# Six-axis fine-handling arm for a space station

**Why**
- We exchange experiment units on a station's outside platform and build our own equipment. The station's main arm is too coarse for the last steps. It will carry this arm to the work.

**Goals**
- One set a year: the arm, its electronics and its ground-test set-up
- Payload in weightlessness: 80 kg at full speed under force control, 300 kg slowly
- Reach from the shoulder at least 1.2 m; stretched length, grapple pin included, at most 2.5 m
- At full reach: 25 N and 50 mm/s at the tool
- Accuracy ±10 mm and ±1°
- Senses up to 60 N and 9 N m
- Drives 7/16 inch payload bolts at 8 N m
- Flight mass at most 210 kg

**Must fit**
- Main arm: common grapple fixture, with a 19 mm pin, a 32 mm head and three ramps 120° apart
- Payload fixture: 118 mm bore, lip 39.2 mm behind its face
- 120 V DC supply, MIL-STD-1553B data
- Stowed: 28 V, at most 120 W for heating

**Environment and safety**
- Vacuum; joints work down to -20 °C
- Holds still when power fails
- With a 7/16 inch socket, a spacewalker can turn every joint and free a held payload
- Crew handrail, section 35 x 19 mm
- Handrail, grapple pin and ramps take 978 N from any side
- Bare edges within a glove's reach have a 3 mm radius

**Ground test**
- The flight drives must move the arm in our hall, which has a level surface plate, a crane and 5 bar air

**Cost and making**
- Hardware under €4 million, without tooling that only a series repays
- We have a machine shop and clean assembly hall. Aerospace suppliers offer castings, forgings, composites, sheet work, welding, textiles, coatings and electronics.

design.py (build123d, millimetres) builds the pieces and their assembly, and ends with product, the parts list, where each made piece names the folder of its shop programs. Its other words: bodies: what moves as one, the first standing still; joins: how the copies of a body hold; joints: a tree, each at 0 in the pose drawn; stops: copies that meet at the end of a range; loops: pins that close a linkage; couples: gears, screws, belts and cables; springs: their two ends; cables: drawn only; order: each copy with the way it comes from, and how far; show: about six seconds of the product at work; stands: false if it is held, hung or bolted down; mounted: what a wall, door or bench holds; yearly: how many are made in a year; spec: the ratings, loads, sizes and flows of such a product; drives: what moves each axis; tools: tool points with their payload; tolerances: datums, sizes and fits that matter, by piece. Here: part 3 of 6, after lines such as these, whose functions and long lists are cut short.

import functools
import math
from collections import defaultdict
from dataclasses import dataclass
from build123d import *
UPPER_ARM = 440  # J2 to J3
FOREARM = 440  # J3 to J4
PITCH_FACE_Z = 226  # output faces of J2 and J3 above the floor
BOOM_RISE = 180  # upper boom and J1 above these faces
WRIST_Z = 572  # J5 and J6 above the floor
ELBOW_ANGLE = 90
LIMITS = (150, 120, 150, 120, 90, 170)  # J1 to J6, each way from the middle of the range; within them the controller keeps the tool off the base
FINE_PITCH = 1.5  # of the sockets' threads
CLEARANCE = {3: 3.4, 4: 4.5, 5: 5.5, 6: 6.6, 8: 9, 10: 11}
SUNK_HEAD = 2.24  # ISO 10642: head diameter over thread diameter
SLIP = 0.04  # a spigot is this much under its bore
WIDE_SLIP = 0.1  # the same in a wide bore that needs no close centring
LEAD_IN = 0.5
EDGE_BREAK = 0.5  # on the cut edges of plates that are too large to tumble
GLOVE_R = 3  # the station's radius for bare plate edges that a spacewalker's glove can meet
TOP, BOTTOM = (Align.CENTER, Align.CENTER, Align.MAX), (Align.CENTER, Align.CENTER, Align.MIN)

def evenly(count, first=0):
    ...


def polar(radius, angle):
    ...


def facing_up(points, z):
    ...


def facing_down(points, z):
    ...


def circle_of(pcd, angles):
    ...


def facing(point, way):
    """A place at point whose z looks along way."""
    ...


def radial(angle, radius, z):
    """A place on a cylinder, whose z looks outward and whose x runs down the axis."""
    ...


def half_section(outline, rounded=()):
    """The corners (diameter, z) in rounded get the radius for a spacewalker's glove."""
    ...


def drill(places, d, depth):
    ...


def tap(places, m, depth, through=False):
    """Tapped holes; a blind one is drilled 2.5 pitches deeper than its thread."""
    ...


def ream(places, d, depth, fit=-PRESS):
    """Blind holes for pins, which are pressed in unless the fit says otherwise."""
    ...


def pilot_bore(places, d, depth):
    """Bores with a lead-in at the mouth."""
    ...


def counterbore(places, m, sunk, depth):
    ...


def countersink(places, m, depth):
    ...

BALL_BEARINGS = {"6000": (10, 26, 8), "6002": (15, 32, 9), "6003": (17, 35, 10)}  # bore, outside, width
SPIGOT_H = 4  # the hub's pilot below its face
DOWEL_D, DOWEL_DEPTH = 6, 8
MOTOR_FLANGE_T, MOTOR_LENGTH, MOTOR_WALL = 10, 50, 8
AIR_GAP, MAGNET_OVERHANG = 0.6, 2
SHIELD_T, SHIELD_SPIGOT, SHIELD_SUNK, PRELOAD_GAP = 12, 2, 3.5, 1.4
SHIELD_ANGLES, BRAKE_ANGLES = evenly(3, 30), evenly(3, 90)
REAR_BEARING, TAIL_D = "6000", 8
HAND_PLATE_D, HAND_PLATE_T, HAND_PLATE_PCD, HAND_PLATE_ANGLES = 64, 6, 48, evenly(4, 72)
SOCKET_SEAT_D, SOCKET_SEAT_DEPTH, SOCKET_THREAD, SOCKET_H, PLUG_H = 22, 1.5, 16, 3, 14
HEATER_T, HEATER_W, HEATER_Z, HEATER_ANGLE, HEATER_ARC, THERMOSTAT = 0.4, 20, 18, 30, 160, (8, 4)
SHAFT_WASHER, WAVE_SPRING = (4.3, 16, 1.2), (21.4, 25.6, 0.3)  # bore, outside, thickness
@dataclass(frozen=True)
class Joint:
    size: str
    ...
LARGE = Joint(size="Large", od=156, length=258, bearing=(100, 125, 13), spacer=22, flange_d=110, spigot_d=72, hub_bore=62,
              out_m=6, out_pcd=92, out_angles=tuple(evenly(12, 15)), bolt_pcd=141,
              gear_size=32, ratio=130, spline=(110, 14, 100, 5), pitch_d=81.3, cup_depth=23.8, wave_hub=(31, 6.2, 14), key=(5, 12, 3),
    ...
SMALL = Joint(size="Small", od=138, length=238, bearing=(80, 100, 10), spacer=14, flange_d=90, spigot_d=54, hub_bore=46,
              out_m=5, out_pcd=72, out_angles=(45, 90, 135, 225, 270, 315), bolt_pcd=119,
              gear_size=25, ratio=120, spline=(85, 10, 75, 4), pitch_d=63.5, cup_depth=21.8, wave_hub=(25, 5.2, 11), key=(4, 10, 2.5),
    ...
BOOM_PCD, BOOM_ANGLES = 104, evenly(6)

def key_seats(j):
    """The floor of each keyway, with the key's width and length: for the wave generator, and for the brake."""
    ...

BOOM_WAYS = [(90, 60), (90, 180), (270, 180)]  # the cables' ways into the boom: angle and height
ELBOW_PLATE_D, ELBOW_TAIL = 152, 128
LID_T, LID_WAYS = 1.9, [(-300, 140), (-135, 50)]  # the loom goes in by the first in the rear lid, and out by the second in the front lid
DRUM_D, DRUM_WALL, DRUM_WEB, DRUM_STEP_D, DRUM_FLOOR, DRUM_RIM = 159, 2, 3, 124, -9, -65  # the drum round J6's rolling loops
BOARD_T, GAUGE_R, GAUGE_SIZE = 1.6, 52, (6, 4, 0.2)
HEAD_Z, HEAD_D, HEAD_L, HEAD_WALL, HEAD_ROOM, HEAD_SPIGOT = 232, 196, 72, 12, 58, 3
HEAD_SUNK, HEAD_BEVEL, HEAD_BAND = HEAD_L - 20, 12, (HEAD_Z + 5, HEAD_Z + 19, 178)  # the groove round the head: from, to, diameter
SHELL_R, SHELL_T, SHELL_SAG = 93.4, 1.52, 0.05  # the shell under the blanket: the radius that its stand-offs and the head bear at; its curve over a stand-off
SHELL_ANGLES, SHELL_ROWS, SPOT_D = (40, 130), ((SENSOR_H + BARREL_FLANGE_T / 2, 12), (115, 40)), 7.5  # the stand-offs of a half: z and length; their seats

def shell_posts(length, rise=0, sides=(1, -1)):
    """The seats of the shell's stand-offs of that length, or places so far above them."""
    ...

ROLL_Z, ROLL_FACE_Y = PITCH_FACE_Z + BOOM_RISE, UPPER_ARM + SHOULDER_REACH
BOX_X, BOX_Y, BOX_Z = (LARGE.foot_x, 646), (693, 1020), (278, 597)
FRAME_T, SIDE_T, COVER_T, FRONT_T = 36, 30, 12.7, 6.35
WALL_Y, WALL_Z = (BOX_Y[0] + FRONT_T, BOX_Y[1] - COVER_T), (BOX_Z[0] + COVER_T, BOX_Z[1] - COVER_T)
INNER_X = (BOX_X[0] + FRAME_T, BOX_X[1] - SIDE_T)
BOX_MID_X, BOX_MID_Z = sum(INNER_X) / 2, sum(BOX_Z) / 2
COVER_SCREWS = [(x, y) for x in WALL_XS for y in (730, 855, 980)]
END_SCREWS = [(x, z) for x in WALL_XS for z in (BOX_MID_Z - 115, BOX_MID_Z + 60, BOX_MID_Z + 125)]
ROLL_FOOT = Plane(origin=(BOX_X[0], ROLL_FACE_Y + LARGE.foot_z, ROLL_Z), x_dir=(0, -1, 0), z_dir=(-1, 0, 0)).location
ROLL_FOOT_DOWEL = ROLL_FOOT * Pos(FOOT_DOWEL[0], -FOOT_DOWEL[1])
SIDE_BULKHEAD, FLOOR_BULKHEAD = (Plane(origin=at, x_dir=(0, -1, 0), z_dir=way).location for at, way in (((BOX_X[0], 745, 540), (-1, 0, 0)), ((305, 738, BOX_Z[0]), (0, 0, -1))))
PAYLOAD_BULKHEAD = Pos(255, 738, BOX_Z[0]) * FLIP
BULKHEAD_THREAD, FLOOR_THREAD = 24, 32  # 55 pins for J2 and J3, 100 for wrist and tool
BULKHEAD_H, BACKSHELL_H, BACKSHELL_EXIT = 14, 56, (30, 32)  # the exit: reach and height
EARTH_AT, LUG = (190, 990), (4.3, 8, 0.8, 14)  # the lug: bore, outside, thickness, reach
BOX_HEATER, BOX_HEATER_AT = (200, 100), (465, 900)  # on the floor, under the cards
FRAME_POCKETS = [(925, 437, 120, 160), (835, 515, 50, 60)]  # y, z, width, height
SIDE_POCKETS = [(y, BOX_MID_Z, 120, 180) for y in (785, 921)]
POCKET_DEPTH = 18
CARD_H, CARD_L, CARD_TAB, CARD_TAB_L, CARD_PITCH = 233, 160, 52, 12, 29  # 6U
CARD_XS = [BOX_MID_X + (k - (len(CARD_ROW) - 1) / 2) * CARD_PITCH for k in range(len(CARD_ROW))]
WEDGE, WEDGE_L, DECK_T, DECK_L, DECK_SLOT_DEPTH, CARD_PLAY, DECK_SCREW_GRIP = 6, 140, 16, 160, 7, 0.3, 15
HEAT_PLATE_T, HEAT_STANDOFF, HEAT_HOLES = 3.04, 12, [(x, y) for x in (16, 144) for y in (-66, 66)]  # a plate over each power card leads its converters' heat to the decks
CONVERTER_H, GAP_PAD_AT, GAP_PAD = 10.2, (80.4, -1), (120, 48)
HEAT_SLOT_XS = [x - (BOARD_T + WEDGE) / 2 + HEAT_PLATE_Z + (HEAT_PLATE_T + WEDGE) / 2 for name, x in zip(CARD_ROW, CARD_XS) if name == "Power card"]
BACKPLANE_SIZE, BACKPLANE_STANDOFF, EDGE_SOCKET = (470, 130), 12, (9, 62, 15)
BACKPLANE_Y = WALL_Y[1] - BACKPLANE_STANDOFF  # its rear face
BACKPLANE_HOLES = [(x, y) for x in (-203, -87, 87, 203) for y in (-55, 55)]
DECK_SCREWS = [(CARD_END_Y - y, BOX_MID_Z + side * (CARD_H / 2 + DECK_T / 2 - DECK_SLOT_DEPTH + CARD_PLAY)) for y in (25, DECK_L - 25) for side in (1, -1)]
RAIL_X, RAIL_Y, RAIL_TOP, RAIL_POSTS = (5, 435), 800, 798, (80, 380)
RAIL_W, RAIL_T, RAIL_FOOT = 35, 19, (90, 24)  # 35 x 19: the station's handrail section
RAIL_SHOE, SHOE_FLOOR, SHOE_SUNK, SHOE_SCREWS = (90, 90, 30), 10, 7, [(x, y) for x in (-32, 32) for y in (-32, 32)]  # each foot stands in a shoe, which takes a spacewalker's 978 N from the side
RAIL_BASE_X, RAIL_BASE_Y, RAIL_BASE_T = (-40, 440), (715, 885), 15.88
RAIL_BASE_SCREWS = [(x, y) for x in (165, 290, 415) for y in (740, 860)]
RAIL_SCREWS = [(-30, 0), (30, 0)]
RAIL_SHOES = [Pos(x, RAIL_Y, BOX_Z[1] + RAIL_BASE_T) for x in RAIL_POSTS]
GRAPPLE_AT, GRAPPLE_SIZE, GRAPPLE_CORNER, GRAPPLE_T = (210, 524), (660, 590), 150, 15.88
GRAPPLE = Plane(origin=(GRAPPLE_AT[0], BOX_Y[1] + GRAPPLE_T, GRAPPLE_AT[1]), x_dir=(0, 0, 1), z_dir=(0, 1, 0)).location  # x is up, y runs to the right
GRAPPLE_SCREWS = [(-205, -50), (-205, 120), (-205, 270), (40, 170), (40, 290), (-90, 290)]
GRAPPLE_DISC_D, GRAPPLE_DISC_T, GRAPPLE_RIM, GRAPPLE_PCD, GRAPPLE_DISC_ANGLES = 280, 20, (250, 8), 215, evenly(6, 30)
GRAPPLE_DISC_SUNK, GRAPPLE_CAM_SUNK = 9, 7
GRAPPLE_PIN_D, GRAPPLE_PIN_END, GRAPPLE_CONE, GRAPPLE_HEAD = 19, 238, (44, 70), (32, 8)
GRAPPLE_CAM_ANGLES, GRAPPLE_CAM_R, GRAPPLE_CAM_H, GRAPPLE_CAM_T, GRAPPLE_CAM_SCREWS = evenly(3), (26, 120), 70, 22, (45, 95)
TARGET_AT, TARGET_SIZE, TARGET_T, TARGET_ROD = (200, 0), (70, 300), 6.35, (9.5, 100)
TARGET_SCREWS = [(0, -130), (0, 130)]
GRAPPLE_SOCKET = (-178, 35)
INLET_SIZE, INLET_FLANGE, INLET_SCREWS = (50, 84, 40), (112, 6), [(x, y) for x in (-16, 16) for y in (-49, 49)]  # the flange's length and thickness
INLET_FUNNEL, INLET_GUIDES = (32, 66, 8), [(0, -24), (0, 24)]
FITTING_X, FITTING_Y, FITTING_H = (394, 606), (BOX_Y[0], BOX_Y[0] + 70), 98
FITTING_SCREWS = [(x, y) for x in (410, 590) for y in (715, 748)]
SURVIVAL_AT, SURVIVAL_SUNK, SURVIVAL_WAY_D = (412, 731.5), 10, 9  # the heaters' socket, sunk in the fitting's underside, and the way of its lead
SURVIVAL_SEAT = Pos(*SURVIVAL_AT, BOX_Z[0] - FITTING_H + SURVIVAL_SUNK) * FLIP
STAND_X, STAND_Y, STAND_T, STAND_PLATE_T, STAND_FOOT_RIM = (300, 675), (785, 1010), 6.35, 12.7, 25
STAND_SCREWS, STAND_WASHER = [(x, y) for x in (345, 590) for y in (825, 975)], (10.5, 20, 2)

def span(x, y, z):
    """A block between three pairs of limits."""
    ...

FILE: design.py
def end_wall(x, pockets, inner_face, outer_face):
    """What the frame and the side wall share: the slab, its pockets and the holes for covers and card decks."""
    span(x, WALL_Y, WALL_Z)
    middle, way = sum(x) / 2, math.copysign(1, outer_face - inner_face)
    with BuildSketch(Plane.YZ.offset(inner_face)) as sketch:
        for y, z, width, height in pockets:
            with Locations((y, z)):
                RectangleRounded(width, height, 12)
    extrude(sketch.sketch, amount=way * POCKET_DEPTH, mode=Mode.SUBTRACT)
    tap([at for z, side in zip(WALL_Z, (facing_down, facing_up)) for at in side([p for p in COVER_SCREWS if p[0] == middle], z)], 6, 20)
    tap([facing((middle, y, z), (0, side, 0)) for y, side in zip(WALL_Y, (-1, 1)) for at_x, z in END_SCREWS if at_x == middle], 6, 20)
    counterbore([facing((outer_face, y, z), (way, 0, 0)) for y, z in DECK_SCREWS], 5, x[1] - x[0] - DECK_SCREW_GRIP, x[1] - x[0])


def make_base_frame():
    """The box's left wall, which carries J1."""
    with BuildPart() as frame:
        end_wall((BOX_X[0], INNER_X[0]), FRAME_POCKETS, INNER_X[0], BOX_X[0])
        with Locations(ROLL_FOOT):
            Cylinder((LARGE.spigot_d - SLIP) / 2, SPIGOT_H, align=BOTTOM)
        chamfer(frame.faces().sort_by(Axis.X)[0].edges(), LEAD_IN)
        tap([ROLL_FOOT * at for at in facing_up(circle_of(BOOM_PCD, BOOM_ANGLES), 0)], 6, 12)
        ream([ROLL_FOOT_DOWEL], DOWEL_D, DOWEL_DEPTH)
        drill([ROLL_FOOT * Pos(LARGE.foot_z - LARGE.socket_at[1], 0, SPIGOT_H)], 20, FRAME_T + SPIGOT_H)
        drill([SIDE_BULKHEAD], BULKHEAD_THREAD, FRAME_T)
    return frame.part


def make_side_wall():
    with BuildPart() as wall:
        end_wall((INNER_X[1], BOX_X[1]), SIDE_POCKETS, INNER_X[1], BOX_X[1])
    return wall.part


def make_top_cover():
    with BuildPart() as cover:
        span(BOX_X, WALL_Y, (WALL_Z[1], BOX_Z[1]))
        fillet(cover.edges().filter_by(Axis.Y).group_by(Axis.Z)[-1], GLOVE_R)
        countersink(facing_up(COVER_SCREWS, BOX_Z[1]), 6, COVER_T)
        tap(facing_up(RAIL_BASE_SCREWS, BOX_Z[1]), 8, COVER_T, through=True)
    return cover.part


def make_bottom_cover():
    with BuildPart() as cover:
        span(BOX_X, WALL_Y, (BOX_Z[0], WALL_Z[0]))
        fillet(cover.edges().filter_by(Axis.Y).group_by(Axis.Z)[0], GLOVE_R)  # its long edges lie flush between front cover and rear wall
        countersink(facing_down(COVER_SCREWS, BOX_Z[0]), 6, COVER_T)
        drill(facing_down(FITTING_SCREWS, BOX_Z[0]), CLEARANCE[6], COVER_T)
        tap(facing_down(STAND_SCREWS, BOX_Z[0]), 10, COVER_T, through=True)
        tap([Pos(*EARTH_AT, WALL_Z[0])], 4, COVER_T, through=True)
        drill([FLOOR_BULKHEAD], FLOOR_THREAD, COVER_T)
        drill([PAYLOAD_BULKHEAD], SOCKET_THREAD, COVER_T)
        drill(facing_down([SURVIVAL_AT], BOX_Z[0]), SURVIVAL_WAY_D, COVER_T)
    return cover.part


def make_box_heater():
    with BuildPart() as heater:
        Box(*BOX_HEATER, HEATER_T, align=BOTTOM)
        Cylinder(THERMOSTAT[0] / 2, THERMOSTAT[1], align=BOTTOM)
    return heater.part


def end_screws(side):
    return [facing((x, BOX_Y[side > 0], z), (0, side, 0)) for x, z in END_SCREWS]


def make_front_cover():
    with BuildPart() as cover:
        span(BOX_X, (BOX_Y[0], WALL_Y[0]), BOX_Z)
        fillet(cover.edges().group_by(Axis.Y)[0] + cover.edges().filter_by(Axis.Y), GLOVE_R)
        countersink(end_screws(-1), 6, FRONT_T)
    return cover.part


BACKPLANE = Plane(origin=(BOX_MID_X, BACKPLANE_Y, BOX_MID_Z), x_dir=(1, 0, 0), z_dir=(0, -1, 0)).location


def make_rear_wall():
    with BuildPart() as wall:
        span(BOX_X, (WALL_Y[1], BOX_Y[1]), BOX_Z)
        fillet(wall.edges().group_by(Axis.Y)[-1] + wall.edges().filter_by(Axis.Y), GLOVE_R)
        countersink(end_screws(1), 6, COVER_T)
        tap([GRAPPLE * at for at in facing_up(GRAPPLE_SCREWS, -GRAPPLE_T)], 8, COVER_T, through=True)
        drill([GRAPPLE * Pos(*GRAPPLE_SOCKET, -GRAPPLE_T)], BULKHEAD_THREAD + 1, COVER_T)
        tap([BACKPLANE * at for at in facing_up(BACKPLANE_HOLES, -BACKPLANE_STANDOFF)], 3, 8)
    return wall.part


@functools.cache
def make_card_deck():
    """Guides and cools the cards. Its slotted face lies on z = 0; the same piece, turned over, is the upper deck."""
    with BuildPart() as deck:
        Box(INNER_X[1] - INNER_X[0], DECK_L, DECK_T, align=TOP)
        with Locations([(x - BOX_MID_X, 0, 0) for x in CARD_XS]):
            Box(BOARD_T + WEDGE, DECK_L, DECK_SLOT_DEPTH, align=TOP, mode=Mode.SUBTRACT)
        with Locations([(x - BOX_MID_X, 0, 0) for x in HEAT_SLOT_XS]):
            Box(HEAT_PLATE_T + WEDGE, DECK_L, DECK_SLOT_DEPTH, align=TOP, mode=Mode.SUBTRACT)
        tap([facing((side * (INNER_X[1] - BOX_MID_X), y, -DECK_T / 2), (side, 0, 0)) for side in (1, -1) for y in (25 - DECK_L / 2, DECK_L / 2 - 25)], 5, 12)
    return deck.part


CARD_OUTLINE = [(0, -CARD_H / 2), (CARD_L, -CARD_H / 2), (CARD_L, -CARD_TAB / 2), (CARD_L + CARD_TAB_L, -CARD_TAB / 2), (CARD_L + CARD_TAB_L, CARD_TAB / 2), (CARD_L, CARD_TAB / 2), (CARD_L, CARD_H / 2), (0, CARD_H / 2)]
CARD_CORNER = 1.5


@functools.cache
def make_card(holes=()):
    """The bare board of every card: x runs from its front edge to its gold fingers."""
    with BuildPart() as card:
        with BuildSketch() as outline:
            Polygon(*CARD_OUTLINE, align=None)
            fillet(outline.vertices(), CARD_CORNER)
        extrude(amount=BOARD_T)
        if holes:
            drill(facing_up(holes, BOARD_T), 3.2, BOARD_T)
    return card.part


def make_power_card():
    return make_card(tuple(HEAT_HOLES))


@functools.cache
def make_heat_plate():
    with BuildPart() as plate:
        with BuildSketch(), Locations((CARD_L / 2, 0)):
            RectangleRounded(WEDGE_L, CARD_H, CARD_CORNER)
        extrude(amount=HEAT_PLATE_T)
        tap(facing_up(HEAT_HOLES, HEAT_PLATE_T), 3, HEAT_PLATE_T, through=True)
    return plate.part


@functools.cache
def make_gap_pad():
    """As squeezed between the plate and the converters' cases."""
    with BuildPart() as pad:
        Box(*GAP_PAD, HEAT_STANDOFF - CONVERTER_H, align=TOP)
    return pad.part


def make_backplane():
    with BuildPart() as board:
        with BuildSketch():
            RectangleRounded(*BACKPLANE_SIZE, CARD_CORNER)
        extrude(amount=BOARD_T)
        drill(facing_up(BACKPLANE_HOLES, BOARD_T), 3.2, BOARD_T)
    return board.part


@functools.cache
def make_edge_socket():
    with BuildPart() as socket:
        Box(*EDGE_SOCKET, align=BOTTOM)
        with Locations((0, 0, EDGE_SOCKET[2])):
            Box(BOARD_T + 0.1, CARD_TAB + 0.4, CARD_TAB_L - 3, align=TOP, mode=Mode.SUBTRACT)
    return socket.part


@functools.cache
def make_wedge_clamp():
    with BuildPart() as clamp:
        Box(WEDGE_L, WEDGE, WEDGE, align=BOTTOM)
        drill([facing((-WEDGE_L / 2, 0, WEDGE / 2), (-1, 0, 0))], 2.5, 3)  # socket of its draw screw
    return clamp.part


@functools.cache
def make_bulkhead_socket(m):
    shell, flange = m + 6, m + 14
    with BuildPart() as socket:
        revolve(half_section([(0, -12), (m, -12, 1), (m, 0), (flange, 0), (flange, 4, 1), (shell, 4), (shell, BULKHEAD_H, 1), (0, BULKHEAD_H)]), Axis.Z)
    return socket.part


def make_power_inlet():
    """The main arm's hand mates it after it has grappled: the funnel catches the hand's plug, and two pins draw the floating insert into line."""
    (width, length, height), (flange, thick), (inner_w, inner_l, lead) = INLET_SIZE, INLET_FLANGE, INLET_FUNNEL
    floor = height - 3 * lead
    with BuildPart() as inlet:
        with BuildSketch():
            RectangleRounded(width, flange, 5)
        extrude(amount=thick)
        with BuildSketch():
            RectangleRounded(width, length, 12)
        extrude(amount=height)
        with BuildSketch(Plane.XY.offset(height)):
            RectangleRounded(inner_w, inner_l, 5)
        extrude(amount=floor - height, mode=Mode.SUBTRACT)
        chamfer(inlet.faces().sort_by(Axis.Z)[-1].inner_wires()[0].edges(), lead - 2)
        with Locations((0, 0, floor)):
            Cylinder(inner_w / 2 - 4, lead, align=BOTTOM)  # insert
        with Locations(facing_up(INLET_GUIDES, floor)):
            Cylinder(3, lead + 3, align=BOTTOM)
        with Locations(facing_up(INLET_GUIDES, floor + lead + 3)):
            Cone(3, 0.5, lead, align=BOTTOM)
        Cylinder(BULKHEAD_THREAD / 2, 12, align=TOP)  # wire exit
        drill(facing_up(INLET_SCREWS, thick), CLEARANCE[5], thick)
    return inlet.part


@functools.cache
def make_harness_plug(m):
    shell, ring = m + 6, m + 18
    with BuildPart() as plug:
        revolve(half_section([(shell, 4), (ring, 4, 1), (ring, BACKSHELL_H, 6), (0, BACKSHELL_H), (0, BULKHEAD_H), (shell, BULKHEAD_H)]), Axis.Z)
        with Locations(radial(0, *BACKSHELL_EXIT)):
            Cylinder(16, BACKSHELL_EXIT[0], align=TOP)
    return plug.part


def make_earth_lug():
    hole, outside, thick, reach = LUG
    with BuildPart() as lug:
        with BuildSketch():
            Circle(outside / 2)
            Rectangle(reach, hole, align=(Align.MIN, Align.CENTER))
            Circle(hole / 2, mode=Mode.SUBTRACT)
        extrude(amount=thick)
        with Locations((reach, 0, 0)):
            Box(reach / 2, hole, hole, align=(Align.MAX, Align.CENTER, Align.MIN))  # crimp barrel
    return lug.part


def make_rail_base():
    with BuildPart() as base:
        span(RAIL_BASE_X, RAIL_BASE_Y, (BOX_Z[1], BOX_Z[1] + RAIL_BASE_T))
        fillet(base.edges().filter_by(Axis.Z), 15)
        fillet(base.faces().filter_by(Axis.Z).edges(), GLOVE_R)
        drill(facing_up(RAIL_BASE_SCREWS, BOX_Z[1] + RAIL_BASE_T), CLEARANCE[8], RAIL_BASE_T)
        tap([shoe * at for shoe in RAIL_SHOES for at in facing_up(SHOE_SCREWS, 0)], 6, RAIL_BASE_T, through=True)
    return base.part

@functools.cache
def make_rail_shoe():
    length, width, height = RAIL_SHOE
    with BuildPart() as shoe:
        with BuildSketch():
            RectangleRounded(length, width, 6)
        extrude(amount=height)
        fillet(shoe.edges().group_by(Axis.Z)[-1], GLOVE_R)
        with Locations((0, 0, SHOE_FLOOR)):
            Box(length, RAIL_T + WIDE_SLIP, height, align=BOTTOM, mode=Mode.SUBTRACT)
        counterbore(facing_up(SHOE_SCREWS, height), 6, SHOE_SUNK, height)
        countersink(facing_down(RAIL_SCREWS, 0), 6, SHOE_FLOOR)
    return shoe.part


def make_handrail():
    low = BOX_Z[1] + RAIL_BASE_T + SHOE_FLOOR
    with BuildPart() as rail:
        with BuildSketch(Plane.XZ.offset(-RAIL_Y)) as outline:
            with Locations((sum(RAIL_X) / 2, RAIL_TOP - RAIL_W / 2)):
                Rectangle(RAIL_X[1] - RAIL_X[0], RAIL_W)
            with Locations([(x, low) for x in RAIL_POSTS]):
                Rectangle(RAIL_W, RAIL_TOP - low, align=(Align.CENTER, Align.MIN))
                Rectangle(*RAIL_FOOT, align=(Align.CENTER, Align.MIN))
            fillet([v for v in outline.vertices() if v.Y > low + 1], 8)
        extrude(amount=RAIL_T / 2, both=True)
        fillet([e for f in rail.faces().filter_by(Axis.Y) for e in f.edges()], GLOVE_R)
        tap([shoe * at for shoe in RAIL_SHOES for at in facing_down(RAIL_SCREWS, SHOE_FLOOR)], 6, 17)
    return rail.part


def make_stowage_fitting():
    """The latch of the stowage unit closes round the bar between its window and its lower edge, and draws the survival socket onto the unit's plug."""
    middle, width = sum(FITTING_X) / 2, FITTING_X[1] - FITTING_X[0]
    with BuildPart() as fitting:
        with BuildSketch(Plane.XZ.offset(-FITTING_Y[0])), Locations((middle, BOX_Z[0] - FITTING_H / 2)):
            RectangleRounded(width, FITTING_H, 4)
            RectangleRounded(width - 64, FITTING_H - 36, 14, mode=Mode.SUBTRACT)
        extrude(amount=FITTING_Y[0] - FITTING_Y[1])
        fillet(fitting.faces().filter_by(Axis.Y).edges(), GLOVE_R)
        tap(facing_up(FITTING_SCREWS, BOX_Z[0]), 6, 14)
        pilot_bore([SURVIVAL_SEAT * Pos(0, 0, SURVIVAL_SUNK)], SOCKET_SEAT_D, SURVIVAL_SUNK)
        drill([SURVIVAL_SEAT], SOCKET_THREAD, 10)
        drill([SURVIVAL_SEAT], SOCKET_THREAD - FINE_PITCH, 14)
        drill([SURVIVAL_SEAT], SURVIVAL_WAY_D, FITTING_H)
    return fitting.part


def make_grapple_plate():
    with BuildPart() as plate:
        with BuildSketch():
            RectangleRounded(GRAPPLE_SIZE[1], GRAPPLE_SIZE[0], GRAPPLE_CORNER)
        extrude(amount=-GRAPPLE_T)
        fillet(plate.faces().filter_by(Axis.Z).edges(), GLOVE_R)
        drill(facing_up(GRAPPLE_SCREWS, 0), CLEARANCE[8], GRAPPLE_T)
        tap(facing_up(circle_of(GRAPPLE_PCD, GRAPPLE_DISC_ANGLES), 0), 8, GRAPPLE_T, through=True)
        tap([Pos(*TARGET_AT) * at for at in facing_up(TARGET_SCREWS, 0)], 5, 10)
        tap([Pos(*TARGET_AT)], 6, 10)
        drill([Pos(*GRAPPLE_SOCKET)], BULKHEAD_THREAD + 1, GRAPPLE_T)
        tap([Pos(*GRAPPLE_SOCKET) * at for at in facing_up(INLET_SCREWS, 0)], 5, GRAPPLE_T, through=True)
    return plate.part


GRAPPLE_DISC_OUTLINE = [(16, 0), (GRAPPLE_DISC_D, 0, 1), (GRAPPLE_DISC_D, GRAPPLE_DISC_T + GRAPPLE_RIM[1]), (GRAPPLE_RIM[0], GRAPPLE_DISC_T + GRAPPLE_RIM[1]), (GRAPPLE_RIM[0], GRAPPLE_DISC_T), (16, GRAPPLE_DISC_T)]


def grapple_cam_screws(z):
    return [at for r in GRAPPLE_CAM_SCREWS for at in facing_down(circle_of(2 * r, GRAPPLE_CAM_ANGLES), z)]


def make_grapple_disc():
    """The main arm's hand seats on its rim."""
    with BuildPart() as disc:
        revolve(half_section(GRAPPLE_DISC_OUTLINE, GRAPPLE_DISC_OUTLINE[2:4]), Axis.Z)
        counterbore(facing_up(circle_of(GRAPPLE_PCD, GRAPPLE_DISC_ANGLES), GRAPPLE_DISC_T), 8, GRAPPLE_DISC_SUNK, GRAPPLE_DISC_T)
        counterbore(grapple_cam_screws(0), 6, GRAPPLE_CAM_SUNK, GRAPPLE_DISC_T)
    return disc.part


GRAPPLE_PIN_OUTLINE = [(0, 2), (16, 2, 1.5), (16, GRAPPLE_DISC_T - 4), (13, GRAPPLE_DISC_T - 4), (13, GRAPPLE_DISC_T), (GRAPPLE_CONE[0], GRAPPLE_DISC_T, LEAD_IN), (GRAPPLE_CONE[0], GRAPPLE_DISC_T + 25),
                       (GRAPPLE_PIN_D, GRAPPLE_DISC_T + GRAPPLE_CONE[1]), (GRAPPLE_PIN_D, GRAPPLE_PIN_END, LEAD_IN), (0, GRAPPLE_PIN_END)]
GRAPPLE_HEAD_OUTLINE = [(CLEARANCE[6], 0), (GRAPPLE_HEAD[0], 0, 1), (*GRAPPLE_HEAD, 2), (SUNK_HEAD * 6, GRAPPLE_HEAD[1]), (CLEARANCE[6], GRAPPLE_HEAD[1] - (SUNK_HEAD * 6 - CLEARANCE[6]) / 2)]


def make_grapple_pin():
    with BuildPart() as pin:
        revolve(half_section(GRAPPLE_PIN_OUTLINE), Axis.Z)
        tap([Pos(0, 0, GRAPPLE_PIN_END)], 6, 14)
        drill([radial(0, GRAPPLE_CONE[0] / 2, GRAPPLE_DISC_T + 12)], 8.2, GRAPPLE_CONE[0])  # for the bar that tightens it
    return pin.part


def make_grapple_head():
    with BuildPart() as head:
        revolve(half_section(GRAPPLE_HEAD_OUTLINE), Axis.Z)
    return head.part


@functools.cache
def make_grapple_cam():
    """One of three ramps that turn the main arm's hand into line."""
    inner, outer = GRAPPLE_CAM_R
    with BuildPart() as cam:
        with BuildSketch(Plane.XZ) as side:
            with BuildLine():
                Polyline((inner + 14, GRAPPLE_CAM_H), (inner, GRAPPLE_CAM_H), (inner, 0), (outer, 0), (outer, 16))
                RadiusArc((outer, 16), (inner + 14, GRAPPLE_CAM_H), -110)
            make_face()
            fillet([v for v in side.vertices() if v.Y > 1], 2 * GLOVE_R)
        extrude(amount=GRAPPLE_CAM_T / 2, both=True)
        fillet([edge for edge in cam.faces().filter_by(Axis.Y).edges() if edge.center().Z > 1], GLOVE_R)
        tap(facing_down([(r, 0) for r in GRAPPLE_CAM_SCREWS], 0), 6, 14)
    return cam.part


def make_target_plate():
    with BuildPart() as plate:
        with BuildSketch() as outline:
            RectangleRounded(TARGET_SIZE[0] / 2, TARGET_SIZE[1], 6)
            Circle(TARGET_SIZE[0] / 2)
            fillet([v for v in outline.vertices() if abs(abs(v.X) - TARGET_SIZE[0] / 4) < 0.01 and abs(v.Y) < TARGET_SIZE[0] / 2], 6)
        extrude(amount=TARGET_T)
        fillet(plate.edges().group_by(Axis.Z)[-1], GLOVE_R)
        drill(facing_up(TARGET_SCREWS, TARGET_T), CLEARANCE[5], TARGET_T)
        drill([Pos(0, 0, TARGET_T)], CLEARANCE[6], TARGET_T)
    return plate.part


TARGET_ROD_OUTLINE = [(0, -14), (6, -14, 0.7), (6, -2.5), (4.5, -2.5), (4.5, 0), (TARGET_ROD[0], 0, 0.3), (*TARGET_ROD, 1), (0, TARGET_ROD[1])]


def make_target_rod():
    with BuildPart() as rod:
        revolve(half_section(TARGET_ROD_OUTLINE), Axis.Z)
    return rod.part


STAND_Z = (STAND_PLATE_T, BOX_Z[0] - STAND_PLATE_T)
STAND_BEND = 8  # inside radius
STAND_ANCHORS = [(x, y) for x in (STAND_X[0] + 45, STAND_X[1] - 45) for y in (STAND_Y[0] + 45, STAND_Y[1] - 15)]

# Four jack screws push against the anchors, and level the stand until the pitch axes are square to the table
JACK_L, STAND_JACKS = 25, [point for x, side in zip(STAND_X, (-1, 1)) for point in ((x + side * STAND_FOOT_RIM / 2, STAND_Y[0] - STAND_FOOT_RIM / 2), (x - side * 80, STAND_Y[1] - 15))]


def make_stand_column():
    """A channel, open at the back."""
    width, depth = STAND_X[1] - STAND_X[0], STAND_Y[1] - STAND_Y[0]
    with BuildPart() as column:
        with BuildSketch(Plane.XY.offset(STAND_Z[0])), Locations((sum(STAND_X) / 2, STAND_Y[1])):
            RectangleRounded(width, 2 * depth, STAND_BEND + STAND_T)
            RectangleRounded(width - 2 * STAND_T, 2 * (depth - STAND_T), STAND_BEND, mode=Mode.SUBTRACT)
            Rectangle(2 * width, 2 * depth, align=(Align.CENTER, Align.MIN), mode=Mode.SUBTRACT)
        extrude(amount=STAND_Z[1] - STAND_Z[0])
        chamfer(column.edges().filter_by(Axis.Z).group_by(Axis.Y)[-1], EDGE_BREAK)
    return column.part


def make_stand_foot():
    with BuildPart() as foot:
        span((STAND_X[0] - STAND_FOOT_RIM, STAND_X[1] + STAND_FOOT_RIM), (STAND_Y[0] - STAND_FOOT_RIM, STAND_Y[1] + 10), (0, STAND_Z[0]))
        fillet(foot.edges().filter_by(Axis.Z), 6)
        chamfer(foot.faces().filter_by(Axis.Z).edges(), EDGE_BREAK)
        drill(facing_up(STAND_ANCHORS, STAND_Z[0]), 14, STAND_PLATE_T)
        tap(facing_up(STAND_JACKS, STAND_Z[0]), 10, STAND_PLATE_T, through=True)
    return foot.part


def make_stand_top():
    with BuildPart() as top:
        span((STAND_X[0] - 5, STAND_X[1] + 5), (STAND_Y[0] - 5, STAND_Y[1] + 5), (STAND_Z[1], BOX_Z[0]))
        fillet(top.edges().filter_by(Axis.Z), 6)
        chamfer(top.faces().filter_by(Axis.Z).edges(), EDGE_BREAK)
        drill(facing_up(STAND_SCREWS, BOX_Z[0]), 13, STAND_PLATE_T)
    return top.part


# ---------------------------------------------------------------- thermal blankets: layers of film in a skin of glass cloth
# Sleeves, bands and flaps are cut flat. Shaped halves and lids are sewn from darted panels on their forms; each is shaped there in one piece
CLOTH_T = 3
SEAM = 1  # degrees that a sleeve's two edges stand apart
PAST = 6  # a blanket's room runs this far past its open ends

# Rows of a shaped blanket: place along it, half width, bottom, top, height of the widest line, fullness below and above (2: an ellipse), depth of its eight facets
UPPER_ARM_ROWS = [(0, 69, -69, 67, 0, 7, 2.4, 0), (108, 69, -69, 67, 0, 7, 2.4, 0), (138, 61, -61, 62, 0, 3.6, 2.3, 0), (170, 52, -52, 56, 0, 2.4, 2.2, 0), (240, 60, -56, 64, 0, 2.8, 2.6, 0), (322, 73, -69, 68, 0, 7, 3, 0), (UPPER_ARM, 73, -69, 68, 0, 7, 3, 0)]
UPPER_DRUM = [(LARGE.od + 2 * CLOTH_T, -73), (LARGE.od + 2 * CLOTH_T, 84)]  # diameter and height, from the boom's axis
FOREARM_SEAM_X, SKIRT_SEAM_X = -250, -90
FOREARM_ROWS = [(-FOREARM, 55, 312, 430, 366, 5, 3.4, 0), (-358, 54, 311, 436, 366, 4.6, 3.2, 0), (-305, 54, 295, 442, 350, 5, 3, 0), (FOREARM_SEAM_X, 55, 271, 446, 328, 5, 2.8, 0),
                (-212, 55, 252, 446, 308, 5, 2.3, 0), (-150, 54, 212, 352, 280, 5.5, 3.6, 0), (-125, 54, 201, 335, 268, 6, 5, 0), (SKIRT_SEAM_X, 54, 201, 330, 266, 6, 5, 0)]
WRIST_DRUM = [(132, 268), (SMALL.od + 2 * CLOTH_T, 305), (SMALL.od + 2 * CLOTH_T, 474)]
ELBOW_DRUM = [(ELBOW_PLATE_D + 2 * CLOTH_T, 227), (167, 238), (171, 295), (171, 330)]
TOOL_ROWS = [(-26, 96, -98, 102, 0, 2, 2, 0.2), (-2, 101, -101, 114, 0, 2, 2, 0.6), (28, 104, -103, 136, 0, 2, 2, 0.9), (97, 105, -105, 126, 0, 2, 2, 0.9), (166, 104, -103, 135, 0, 2, 2, 0.9),
             (198, 102, -100, 113, 0, 2, 2, 0.4), (HEAD_Z, 98, -98, 99, 0, 2, 2, 0)]
TOOL_SEAM_Z, LID_EDGE = 190, 9
HOOD_SEAM = 75  # above the tool's axis: the lengthwise seam at the foot of the camera's hood
LARGE_LID = (LARGE.od + 4 * CLOTH_T, 18, ())  # outside, height, holes (diameter, x, y)
YAW_LID = (SMALL.od + 4 * CLOTH_T, 19, ((HAND_PLATE_D + 1, 0, 0),))
ROLL_SLEEVE_D = DRUM_D + 3  # inside; J6's blanket also covers the drum of its rolling loops
ROLL_LID = (ROLL_SLEEVE_D + 4 * CLOTH_T, 19, ((HAND_PLATE_D + 1, 0, 0), (19, *polar(64, SMALL.socket_at[0]))))
BOOT_D, BOOT_L, BOOT_HOLE, BOOT_AT = 72, 126, 38, (-388, -66, 531)
BOOT = (BOOT_D + 2 * CLOTH_T, 14, ((BOOT_HOLE, 0, 0),))


@dataclass(frozen=True)
class Wrap:
    """A flat panel rolled round z. Its cut-outs are (from angle, to angle, from z, to z)."""
    inside: float
    low: float
    high: float
    start: float = SEAM / 2
    end: float = 360 - SEAM / 2
    cuts: tuple = ()


def foot_window(j, angle):
    return tuple((a, b, j.foot_z - j.foot_w / 2 - 2, j.foot_z + j.foot_w / 2 + 2) for a, b in ((0, angle), (360 - angle, 360)))


def darts(first, count, low, depth):
    return tuple((a - 2, a + 2, low, low + depth) for a in range(first, first + 30 * count, 30))


WRAPS = {
    "J1 sleeve": Wrap(LARGE.od, 11, LARGE.length + 6, cuts=foot_window(LARGE, 54)),
    "J2 sleeve": Wrap(LARGE.od, 11, BOOM_RISE + UPPER_DRUM[0][1]),
    "J5 sleeve": Wrap(SMALL.od, 11, SMALL.length, cuts=(*foot_window(SMALL, 44), (42, 90, SMALL.foot_z - BOOT_AT[1] - BOOT_D / 2, SMALL.foot_z - BOOT_AT[1] + BOOT_D / 2))),
    "J6 sleeve": Wrap(ROLL_SLEEVE_D, 12, SMALL.length, cuts=foot_window(SMALL, 40)),
    "J6 band": Wrap(ROLL_SLEEVE_D + 2 * CLOTH_T, 165, SMALL.length + CLOTH_T - ROLL_LID[1]),
    "Boot sleeve": Wrap(BOOT_D - 2 * CLOTH_T, 0, BOOT_L - CLOTH_T - (LID_EDGE - CLOTH_T)),
    "Elbow hem": Wrap(ELBOW_PLATE_D, 204, ELBOW_DRUM[0][1], -140, 140, darts(-125, 9, 204, 16)),
    "Elbow band": Wrap(ELBOW_DRUM[-1][0], 306, ELBOW_DRUM[-1][1], -135, 135),
    "Band tab": Wrap(ELBOW_DRUM[-1][0] + 2 * CLOTH_T, 311, 329, -78, -54),
    "Wrist hem": Wrap(WRIST_DRUM[0][0] - 2 * CLOTH_T, 240, WRIST_DRUM[0][1], cuts=darts(10, 12, 240, 19)),
    "Wrist band": Wrap(WRIST_DRUM[-1][0], 428, WRIST_DRUM[-1][1], 50, 310),
    "Wrist flap": Wrap(WRIST_DRUM[-1][0], 367, 426, -82, -52),
    "Wide hook tape": Wrap(UPPER_DRUM[0][0], 352, 470, -56, -39),
    "Narrow hook tape": Wrap(UPPER_DRUM[0][0], 352, 452, -101, -96),
}


def smooth(rows, step=10):
    """Rows at even steps, on curves that pass through the given ones and never overshoot them."""
    rates = [[(v - u) / (b[0] - a[0]) for u, v in zip(a, b)] for a, b in zip(rows, rows[1:])]
    slopes = [rates[0], *([2 * p * q / (p + q) if p * q > 0 else 0 for p, q in zip(a, b)] for a, b in zip(rates, rates[1:])), rates[-1]]
    count, out = round((rows[-1][0] - rows[0][0]) / step), []
    for i in range(count + 1):
        x = rows[0][0] + (rows[-1][0] - rows[0][0]) * i / count
        k = max(n for n in range(len(rows) - 1) if rows[n][0] <= x)
        h = rows[k + 1][0] - rows[k][0]
        t = (x - rows[k][0]) / h
        out.append([(1 + 2 * t) * (1 - t) ** 2 * a + t * (1 - t) ** 2 * h * p + t * t * (3 - 2 * t) * b + t * t * (t - 1) * h * q for a, b, p, q in zip(rows[k], rows[k + 1], slopes[k], slopes[k + 1])])
    return out


def section_point(row, angle):
    x, half, bottom, top, mid, below, above, facets = row
    cos, sin = polar(1, angle)
    power, high = (above, top - mid) if sin > 0 else (below, mid - bottom)
    reach = (abs(cos) ** power + abs(sin) ** power) ** (-1 / power) * (1 - facets * 0.03 * (1 - math.cos(math.radians(8 * angle))))
    return Vector(x, half * reach * cos, mid + high * reach * sin)


def lofted(rows, wall):
    """A smooth solid along x through the rows, or the room inside a blanket of that shape."""
    rows, sections = smooth(rows), []
    for k, row in enumerate(rows):
        points = []
        for angle in evenly(32, 180 / 32):
            around = section_point(row, angle + 1) - section_point(row, angle - 1)
            along = section_point(rows[min(k + 1, len(rows) - 1)], angle) - section_point(rows[max(k - 1, 0)], angle)
            outward = Vector(0, around.Z, -around.Y).normalized()
            points.append(section_point(row, angle) - outward * wall * math.hypot(1, along.dot(outward) / along.X))
        sections.append(Wire([Edge.make_spline(points, periodic=True, parameters=list(range(33)))]))
    return Solid.make_loft(sections)


def drum(profile, wall):
    """A drum round z through (diameter, height), or the room inside it."""
    outline = [(d - 2 * wall, z) for d, z in profile]
    if wall:
        outline = [(outline[0][0], outline[0][1] - PAST), *outline[1:-1], (outline[-1][0], outline[-1][1] + PAST)] if len(profile) == 2 else [(outline[0][0], outline[0][1] - PAST), *outline[:-1], (outline[-1][0], outline[-1][1] + PAST)]
    return revolve(half_section([(0, outline[0][1]), *outline, (0, outline[-1][1])]), Axis.Z, mode=Mode.PRIVATE)


def run_on(rows, before, after):
    """The rows, carried on unchanged past either end."""
    return [(rows[0][0] - 10, *rows[0][1:])] * before + rows + [(rows[-1][0] + 10, *rows[-1][1:])] * after


def blanket_solids(name, wall):
    """What the outside of a shaped blanket is made up of, or with a wall the room in it. Each lies along x and has its seam on y = 0."""
    if name == "upper arm":
        return [lofted(UPPER_ARM_ROWS, wall), drum(UPPER_DRUM, wall), Pos(UPPER_ARM, 0) * drum(UPPER_DRUM, wall)]
    if name == "wrist":
        return [*blanket_solids("forearm", wall), Pos(-FOREARM, 0) * drum(WRIST_DRUM, wall)]
    if name == "forearm":
        return [lofted(run_on(FOREARM_ROWS, 0, 1), wall)]
    if name == "elbow":
        low, high, half = ELBOW_DRUM[0][1] - 2 * wall, ELBOW_DRUM[-1][1] + 2 * wall, FOREARM_ROWS[-1][1] - wall
        return [drum(ELBOW_DRUM, wall), Solid.make_box(PAST - SKIRT_SEAM_X, 2 * half, high - low, Plane((SKIRT_SEAM_X - PAST, -half, low)))]
    return [lofted(run_on(TOOL_ROWS, 1, 1), wall)]


CUFF_BORE = 36
BOOM_CUFFS = [(LARGE.foot_x + z, 1 if angle == 90 else -1) for angle, z in BOOM_WAYS]
CUFFS = {("upper arm", 1): [(x, 0) for x, side in BOOM_CUFFS if side > 0], ("upper arm", -1): [(x, 0) for x, side in BOOM_CUFFS if side < 0],
         ("wrist", 1): [(LID_WAYS[0][0], PITCH_FACE_Z + LID_WAYS[0][1])], ("forearm", -1): [(LID_WAYS[1][0], PITCH_FACE_Z + LID_WAYS[1][1])]}
CUFF_END = {"upper arm": UPPER_DRUM[0][0] / 2, "wrist": WRIST_DRUM[-1][0] / 2, "forearm": 68}


def cuffs(name, side, wall):
    """The short sleeves through which the harness leaves a blanket, or with a wall the ways through them."""
    return [Solid.make_cylinder(CUFF_BORE / 2 + CLOTH_T - wall, CUFF_END[name] + (PAST if wall else 0), Plane((x, 0, z), z_dir=(0, side, 0))) for x, z in CUFFS.get((name, side), [])]


BLANKET_ENDS = {"upper arm": (-100, UPPER_ARM + 100), "wrist": (-FOREARM - 100, FOREARM_SEAM_X), "forearm": (FOREARM_SEAM_X, SKIRT_SEAM_X), "elbow": (SKIRT_SEAM_X, 100), "tool": (TOOL_ROWS[0][0], TOOL_SEAM_Z), "head": (TOOL_SEAM_Z, HEAD_Z)}


def panels(name, side):
    """The panels of a half, each with its name and ends. A laced seam runs through every cuff, so that they go on and come off round the laid harness"""
    start, end = BLANKET_ENDS[name]
    seams = [start, *(x for x, _ in CUFFS.get((name, side), [])), end]
    return [(f"{name.capitalize()} blanket {'A' if side > 0 else 'B'}{k + 1 if k else ''}", low, high) for k, (low, high) in enumerate(zip(seams, seams[1:]))]


@functools.cache
def blanket_body(name, side, wall):
    """The outside, or with a wall the room; the cloth rounds the room's creases."""
    first, *others = solids = blanket_solids(name, wall) + cuffs(name, side, wall)
    body = (first + others if others else first).solid()
    creases = [edge for edge in new_edges(*solids, combined=body) if edge.bounding_box().size.Z > 0.1] if wall and others else []
    return body.fillet(wall + 0.5, creases) if creases else body


@functools.cache
def make_blanket_half(name, side, panel=0):
    """The half of a shaped blanket that lies toward +y (side 1) or -y, or one of its panels."""
    _, start, end = panels(name, side)[panel]
    outside, room = blanket_body(name, side, 0), blanket_body(name, side, CLOTH_T)
    with BuildPart() as half:
        add(outside)
        add(room, mode=Mode.SUBTRACT)
        with Locations((start, 0, 0)):
            Box(end - start, 200, 1400, align=(Align.MIN, Align.MIN if side > 0 else Align.MAX, Align.CENTER), mode=Mode.INTERSECT)
        if name == "tool":
            split(bisect_by=Plane.XY.offset(HOOD_SEAM), keep=Keep.BOTTOM)
    return half.part


def make_camera_hood():
    """The top panel of the tool's blanket."""
    start, end = BLANKET_ENDS["tool"]
    outside, room = blanket_body("tool", 1, 0), blanket_body("tool", 1, CLOTH_T)
    with BuildPart() as hood:
        add(outside)
        add(room, mode=Mode.SUBTRACT)
        with Locations((start, 0, HOOD_SEAM)):
            Box(end - start, 400, 200, align=(Align.MIN, Align.CENTER, Align.MIN), mode=Mode.INTERSECT)
    return hood.part


def sector(inside, outside, start, end, low, high):
    return Rot(0, 0, start) * revolve(half_section([(inside, low), (outside, low), (outside, high), (inside, high)]), Axis.Z, end - start, mode=Mode.PRIVATE)


def wrap_thickness(name):
    return 1.5 if "tape" in name else CLOTH_T


@functools.cache
def make_wrap(name):
    wrap = WRAPS[name]
    outside = wrap.inside + 2 * wrap_thickness(name)
    panel, cuts = sector(wrap.inside, outside, wrap.start, wrap.end, wrap.low, wrap.high), [sector(wrap.inside - 2, outside + 2, *cut) for cut in wrap.cuts]
    with BuildPart() as rolled:
        add(panel)
        for cut in cuts:
            add(cut, mode=Mode.SUBTRACT)
    return rolled.part


SHELL_EDGE, SHELL_NOTCH = 7, (18, 38, 168)  # degrees that a half leaves free for the lens tube; its notch for the camera: degrees, from z, to z
SHELL_L = 216  # back from the head's groove, to just past the barrel's flange
SHELLS = {1: Wrap(2 * (SHELL_R + SHELL_SAG), HEAD_BAND[0] - SHELL_L, HEAD_BAND[0], SHELL_EDGE, 180 - SEAM / 2, ((0, *SHELL_NOTCH),)),
          -1: Wrap(2 * (SHELL_R + SHELL_SAG), HEAD_BAND[0] - SHELL_L, HEAD_BAND[0], 180 + SEAM / 2, 360 - SHELL_EDGE, ((360 - SHELL_NOTCH[0], 360, *SHELL_NOTCH[1:]),))}


def shell_screws(side):
    return [at for _, length in SHELL_ROWS for at in shell_posts(length, length + SHELL_SAG + SHELL_T, [side])]


def make_tool_shell(side):
    """One of two halves that close the tool's works, from the barrel's flange onto the head, and carry its blanket"""
    wrap = SHELLS[side]
    outside = wrap.inside + 2 * SHELL_T
    sheet, notch = sector(wrap.inside, outside, wrap.start, wrap.end, wrap.low, wrap.high), sector(wrap.inside - 2, outside + 2, *wrap.cuts[0])
    with BuildPart() as shell:
        add(sheet)
        add(notch, mode=Mode.SUBTRACT)
        drill([at * Pos(0, 0, 1) for at in shell_screws(side)], CLEARANCE[3], SHELL_T + 2)
    return shell.part


def lid_body(lid, wall):
    """A lid whose inner face lies on z = 0, or with a wall the room in it and in its holes."""
    outside, height, holes = lid
    with BuildPart() as body:
        with BuildSketch(Plane.XY.offset(CLOTH_T - wall)):
            Circle(outside / 2 - wall)
        extrude(amount=-height - (PAST if wall else 0))
        fillet(body.edges().group_by(Axis.Z)[-1], (LID_EDGE if holes else 2 * CLOTH_T) - wall)
        for d, x, y in holes if wall else ():
            with Locations((x, y, 0)):
                Cylinder(d / 2, CLOTH_T + PAST, align=BOTTOM)
            fillet([edge for edge in body.edges(Select.LAST) if edge.is_closed and abs(edge.center().Z) < 0.01 and abs(edge.radius - d / 2) < 0.01], wall)
    return body.part


@functools.cache
def make_blanket_lid(lid):
    outside, room = lid_body(lid, 0), lid_body(lid, CLOTH_T)
    with BuildPart() as cover:
        add(outside)
        add(room, mode=Mode.SUBTRACT)
    return cover.part


GUARD_T, GUARD_WIDE, GUARD_BEND, GUARD_TOP, GUARD_HEM = 2, 44, 12, (-12, 464), (0, 444, 645)  # the handrail's cover: ends of its top; ends and height of its hem


def make_rail_guard():
    """A folded sheet that lies over the handrail until flight."""
    top = RAIL_TOP + GUARD_T
    with BuildPart() as guard:
        with BuildSketch(Plane.YZ), Locations((RAIL_Y, top)):
            RectangleRounded(GUARD_WIDE + 2 * GUARD_T, 400, GUARD_BEND + GUARD_T, align=(Align.CENTER, Align.MAX))
            with Locations((0, -GUARD_T)):
                RectangleRounded(GUARD_WIDE, 400, GUARD_BEND, align=(Align.CENTER, Align.MAX), mode=Mode.SUBTRACT)
        extrude(amount=500, both=True)
        with BuildSketch(Plane.XZ):
            shoulder = RAIL_TOP - GUARD_BEND
            Polygon((GUARD_TOP[0], top), (GUARD_TOP[0], shoulder), (GUARD_HEM[0], GUARD_HEM[2]), GUARD_HEM[1:], (GUARD_TOP[1], shoulder), (GUARD_TOP[1], top), align=None)
        extrude(amount=-BOX_Y[1], mode=Mode.INTERSECT)
    return guard.part


BOX_BLANKET_X = 130
FRONT_BLANKET = [(BOX_BLANKET_X, BOX_Z[0] - 3), (FITTING_X[0] - 3, BOX_Z[0] - 3), (FITTING_X[0] - 3, BOX_Z[0] - FITTING_H - 2), (FITTING_X[1] + 3, BOX_Z[0] - FITTING_H - 2), (FITTING_X[1] + 3, BOX_Z[0] - 3),
                 (BOX_X[1] + CLOTH_T, BOX_Z[0] - 3), (BOX_X[1] + CLOTH_T, BOX_Z[1] + CLOTH_T), (BOX_BLANKET_X, BOX_Z[1] + CLOTH_T)]
TOP_BLANKET = [(BOX_BLANKET_X, BOX_Y[0]), (BOX_X[1] + CLOTH_T, BOX_Y[0]), (BOX_X[1] + CLOTH_T, BOX_Y[1]), (BOX_BLANKET_X, BOX_Y[1]), (BOX_BLANKET_X, RAIL_BASE_Y[1] + 1), (RAIL_BASE_X[1] + 1, RAIL_BASE_Y[1] + 1),
               (RAIL_BASE_X[1] + 1, RAIL_BASE_Y[0] - 1), (BOX_BLANKET_X, RAIL_BASE_Y[0] - 1)]
SIDE_BLANKET = [(BOX_Y[0], BOX_Z[0]), (BOX_Y[1], BOX_Z[0]), (BOX_Y[1], BOX_Z[1]), (BOX_Y[0], BOX_Z[1])]
FRONT_STRIP = [(BOX_BLANKET_X, BOX_Z[0] - 3), (BOX_X[1] + CLOTH_T, BOX_Z[0] - 3), (BOX_X[1] + CLOTH_T, 302), (BOX_BLANKET_X, 302)]
FRONT_HEM = [(BOX_BLANKET_X, 548), (BOX_X[1] + CLOTH_T, 548), (BOX_X[1] + CLOTH_T, BOX_Z[1] + CLOTH_T), (BOX_BLANKET_X, BOX_Z[1] + CLOTH_T)]
TOP_FLAP_X = (495, 592)
TOP_FLAP = [(TOP_FLAP_X[0], BOX_Y[0]), (TOP_FLAP_X[1], BOX_Y[0]), (TOP_FLAP_X[1], BOX_Y[1]), (TOP_FLAP_X[0], BOX_Y[1])]
GRAPPLE_BLANKET = [(-110, 602), (440, 602), (440, 715), (10, 715), (-110, 650)]
PULL_TAB = [(-246, 269), (-246, 243), (-232, 243), (-232, 262)]  # on the seam under the forearm
PANELS = {"Pull tab": PULL_TAB, "Front blanket": FRONT_BLANKET, "Front flap": FRONT_STRIP, "Front hem": FRONT_HEM, "Side blanket": SIDE_BLANKET, "Top blanket": TOP_BLANKET, "Top flap": TOP_FLAP, "Grapple blanket": GRAPPLE_BLANKET}


def make_panel(name):
    with BuildPart() as panel:
        with BuildSketch():
            Polygon(*PANELS[name], align=None)
        extrude(amount=CLOTH_T, dir=(0, 0, 1))
    return panel.part


# ---------------------------------------------------------------- where each copy stands, on which body, and in which order it goes in
PLACES, BODIES, JOINS, JOINTS, COUPLES, LOOPS, DRIVES, HARDWARE, PINS = defaultdict(list), defaultdict(list), [], [], [], [], [], {}, {}
HERE, UP, DOWN, RIGHT, LEFT, BACK, FRONT = Location(), (0, 0, 1), (0, 0, -1), (1, 0, 0), (-1, 0, 0), (0, 1, 0), (0, -1, 0)


def frame_at(origin, z, x):
    return Plane(origin=origin, x_dir=x, z_dir=z).location


def point(at, x=0, y=0, z=0):
    return [round(v, 3) for v in (at * Pos(x, y, z)).position]


def heading(at, way=UP):
    return [round(v, 5) for v in (at * Pos(way)).position - at.position]


def enter(name, body, places):
    """Enters copies of a piece on a body, and gives their names."""
    copies = [f"{name}-{len(PLACES[name]) + k + 1}" for k in range(len(places))]
    PLACES[name] += places
    BODIES[body] += copies
    return copies


class Bench:
    """The steps that put one group together. Places and ways are given in the bench's frame."""

    def __init__(self, name, frame=HERE):
        self.name, self.frame, self.steps = name, frame, []

    def step(self, copies, way, travel):
        self.steps.append({"put": copies, "from": heading(self.frame, way), "travel": travel} if self.steps else {"put": copies})

    def put(self, name, body, places=HERE, way=UP, travel=40, join=()):
        copies = enter(name, body, [self.frame * at for at in (places if isinstance(places, list) else [places])])
        self.step(copies, way, travel)
        JOINS.extend([copy, other, join[0]] for copy in copies for other in join[1:])
        return copies if isinstance(places, list) else copies[0]

    def each(self, name, body, places, travel=30, join=(), way=UP):
        """Pieces that go in along their own z: those that point the same way share a step."""
        ways = defaultdict(list)
        for at in places:
            ways[tuple(heading(at, way))].append(at)
        return [copy for along, alike in ways.items() for copy in self.put(name, body, alike, along, travel, join)]

    def screws(self, m, length, body, places, kind="Cap screw", locked=False, travel=0):
        """Screws that turn with a shaft, and set screws that stay, go in with thread lock."""
        name = f"{kind} M{m}x{length}" + ", thread lock" * locked
        HARDWARE[name] = {"Cap screw": "ISO4762", "Countersunk screw": "ISO10642", "Set screw": "ISO4026"}[kind] + f" M{m}x{length}"
        return self.each(name, body, places, travel or length + 2)

    def dowels(self, d, length, body, places, into, travel=0):
        PINS[f"Pin {d}x{length}"] = d, length
        return self.each(f"Pin {d}x{length}", body, places, travel or length + 2, ("press", into))

    def locate(self, body, mouths, into, d=DOWEL_D, length=2 * DOWEL_DEPTH):
        """Dowels that stand out of a face, for the next piece."""
        self.dowels(d, length, body, [at * Pos(0, 0, -DOWEL_DEPTH) for at in mouths], into)

    def detour(self, *moves):
        """The last step's pieces come round a corner; the moves are given from their place outward."""
        self.steps[-1] = {"put": self.steps[-1]["put"], "path": [[round(v, 3) for v in move] for move in moves]}

    def bearing(self, name, inner_body, outer_body, at, way=UP, travel=40):
        rings = enter(f"{name} inner ring", inner_body, [self.frame * at]) + enter(f"{name} outer ring", outer_body, [self.frame * at])
        self.step(rings, way, travel)
        return rings

    def take(self, other, way=UP, travel=60):
        self.steps.append({"group": other.name, "steps": other.steps})
        self.steps.append({"put": ["@" + other.name], "from": heading(self.frame, way), "travel": travel})

    def wrap(self, name, body, at, join):
        copy = enter(name, body, [self.frame * at])[0]
        self.steps.append({"put": [copy], "in_place": "wound"})
        JOINS.extend([copy, other, join[0]] for other in join[1:])
        return copy


def hinge(name, on, moves, at, way=UP, **more):
    JOINTS.append({"name": name, "type": "hinge", "on": on, "moves": moves, "at": point(at), "axis": heading(at, way), **more})


@dataclass(frozen=True)
class Axle:
    name: str
    joint: Joint
    frame: Location
    housing: str  # the body that carries the motor
    output: str
    limit: float
    torque: float
    speed: float
    turned: float = 0


AXLES = [Axle("J1 shoulder roll", LARGE, frame_at((0, ROLL_FACE_Y, ROLL_Z), BACK, RIGHT), "base", "shoulder", LIMITS[0], 41, 5),
         Axle("J2 shoulder pitch", LARGE, frame_at((0, UPPER_ARM, PITCH_FACE_Z), UP, FRONT), "upper arm", "shoulder", LIMITS[1], 41, 5),
         Axle("J3 elbow pitch", LARGE, frame_at((0, 0, PITCH_FACE_Z), UP, BACK), "upper arm", "forearm", LIMITS[2], 41, 5, -ELBOW_ANGLE),
         Axle("J4 wrist pitch", SMALL, frame_at((-FOREARM, 0, WRIST_Z - SMALL.foot_x), DOWN, RIGHT), "forearm", "pitch link", LIMITS[3], 18, 7.5),
         Axle("J5 wrist yaw", SMALL, frame_at((-FOREARM, SMALL.foot_z, WRIST_Z), FRONT, DOWN), "pitch link", "yaw link", LIMITS[4], 18, 7.5),
         Axle("J6 wrist roll", SMALL, frame_at((-FOREARM - SMALL.foot_z, SMALL.foot_z + SMALL.foot_x, WRIST_Z), RIGHT, FRONT), "yaw link", "tool", LIMITS[5], 18, 7.5)]
J1, J2, J3, J4, J5, J6 = AXLES
TOOL = frame_at(J6.frame.position, LEFT, UP)
PEAK_SHARE = 1.45  # the drive cards' current limit over the motors' rated current; a cold, dry-lubricated gear passes about 40% of a motor's torque
PART = {}  # copies that others are fastened to, by axis and piece


def motor_unit(axle):
    """Motor housing, stator, shaft and bearings, with the wave generator on the shaft's nose. The front bearing is pressed in by its outer ring and shut in by a circlip;
    a sleeve from the gear's side backs its inner ring while the shaft goes in."""
    j, housing, rotor, size = axle.joint, axle.housing, axle.name + " rotor", axle.joint.size
    shaft_bench, bench = Bench(axle.name + " shaft", axle.frame), Bench(axle.name + " motor", axle.frame)
    shaft = PART[axle.name, "shaft"] = shaft_bench.put(f"{size} motor shaft", rotor)
    magnets = shaft_bench.put(f"{size} motor rotor", rotor, Pos(0, 0, j.stack_z - MAGNET_OVERHANG), travel=130, join=("glue", shaft))
    rear, _ = shaft_bench.bearing(f"Bearing {REAR_BEARING}", rotor, housing, Pos(0, 0, j.rear_bearing_z), travel=90)
    case = PART[axle.name, "motor housing"] = bench.put(f"{size} motor housing", housing)
    front, seated = bench.bearing(f"Bearing {j.front_bearing}", rotor, housing, Pos(0, 0, j.front_bearing_z), travel=50)
    bench.put(f"{size} circlip", housing, Pos(0, 0, j.front_bearing_z + BALL_BEARINGS[j.front_bearing][2]), join=("snap", case))
    stator = bench.put(f"{size} motor stator", housing, Pos(0, 0, j.stack_z), join=("glue", case))
    bench.take(shaft_bench, travel=70)
    JOINS.extend([[front, shaft, "press"], [rear, shaft, "press"], [seated, case, "press"]])
    bench.put("Wave spring washer", housing, Pos(0, 0, j.rear_bearing_z + BALL_BEARINGS[REAR_BEARING][2]), travel=80)
    bench.put(f"{size} end shield", housing, travel=90)
    bench.screws(3, 16, housing, facing_up(circle_of(j.motor_d - MOTOR_WALL, SHIELD_ANGLES), j.brake_z - SHIELD_SUNK))
    bench.each(f"Key {j.key[0]}x{j.key[1]}", rotor, [key_seats(j)[0][0]], 4, ("press", shaft))
    wave = bench.put(f"{size} wave generator", rotor, Pos(0, 0, j.spline_z), DOWN, 25)
    bench.put("Shaft washer", rotor, Pos(0, 0, j.spline_z - SHAFT_WASHER[2]), DOWN, 5)
    bench.screws(4, 8, rotor, facing_down([(0, 0)], j.spline_z - SHAFT_WASHER[2]), locked=True)
    return bench, stator, magnets, wave
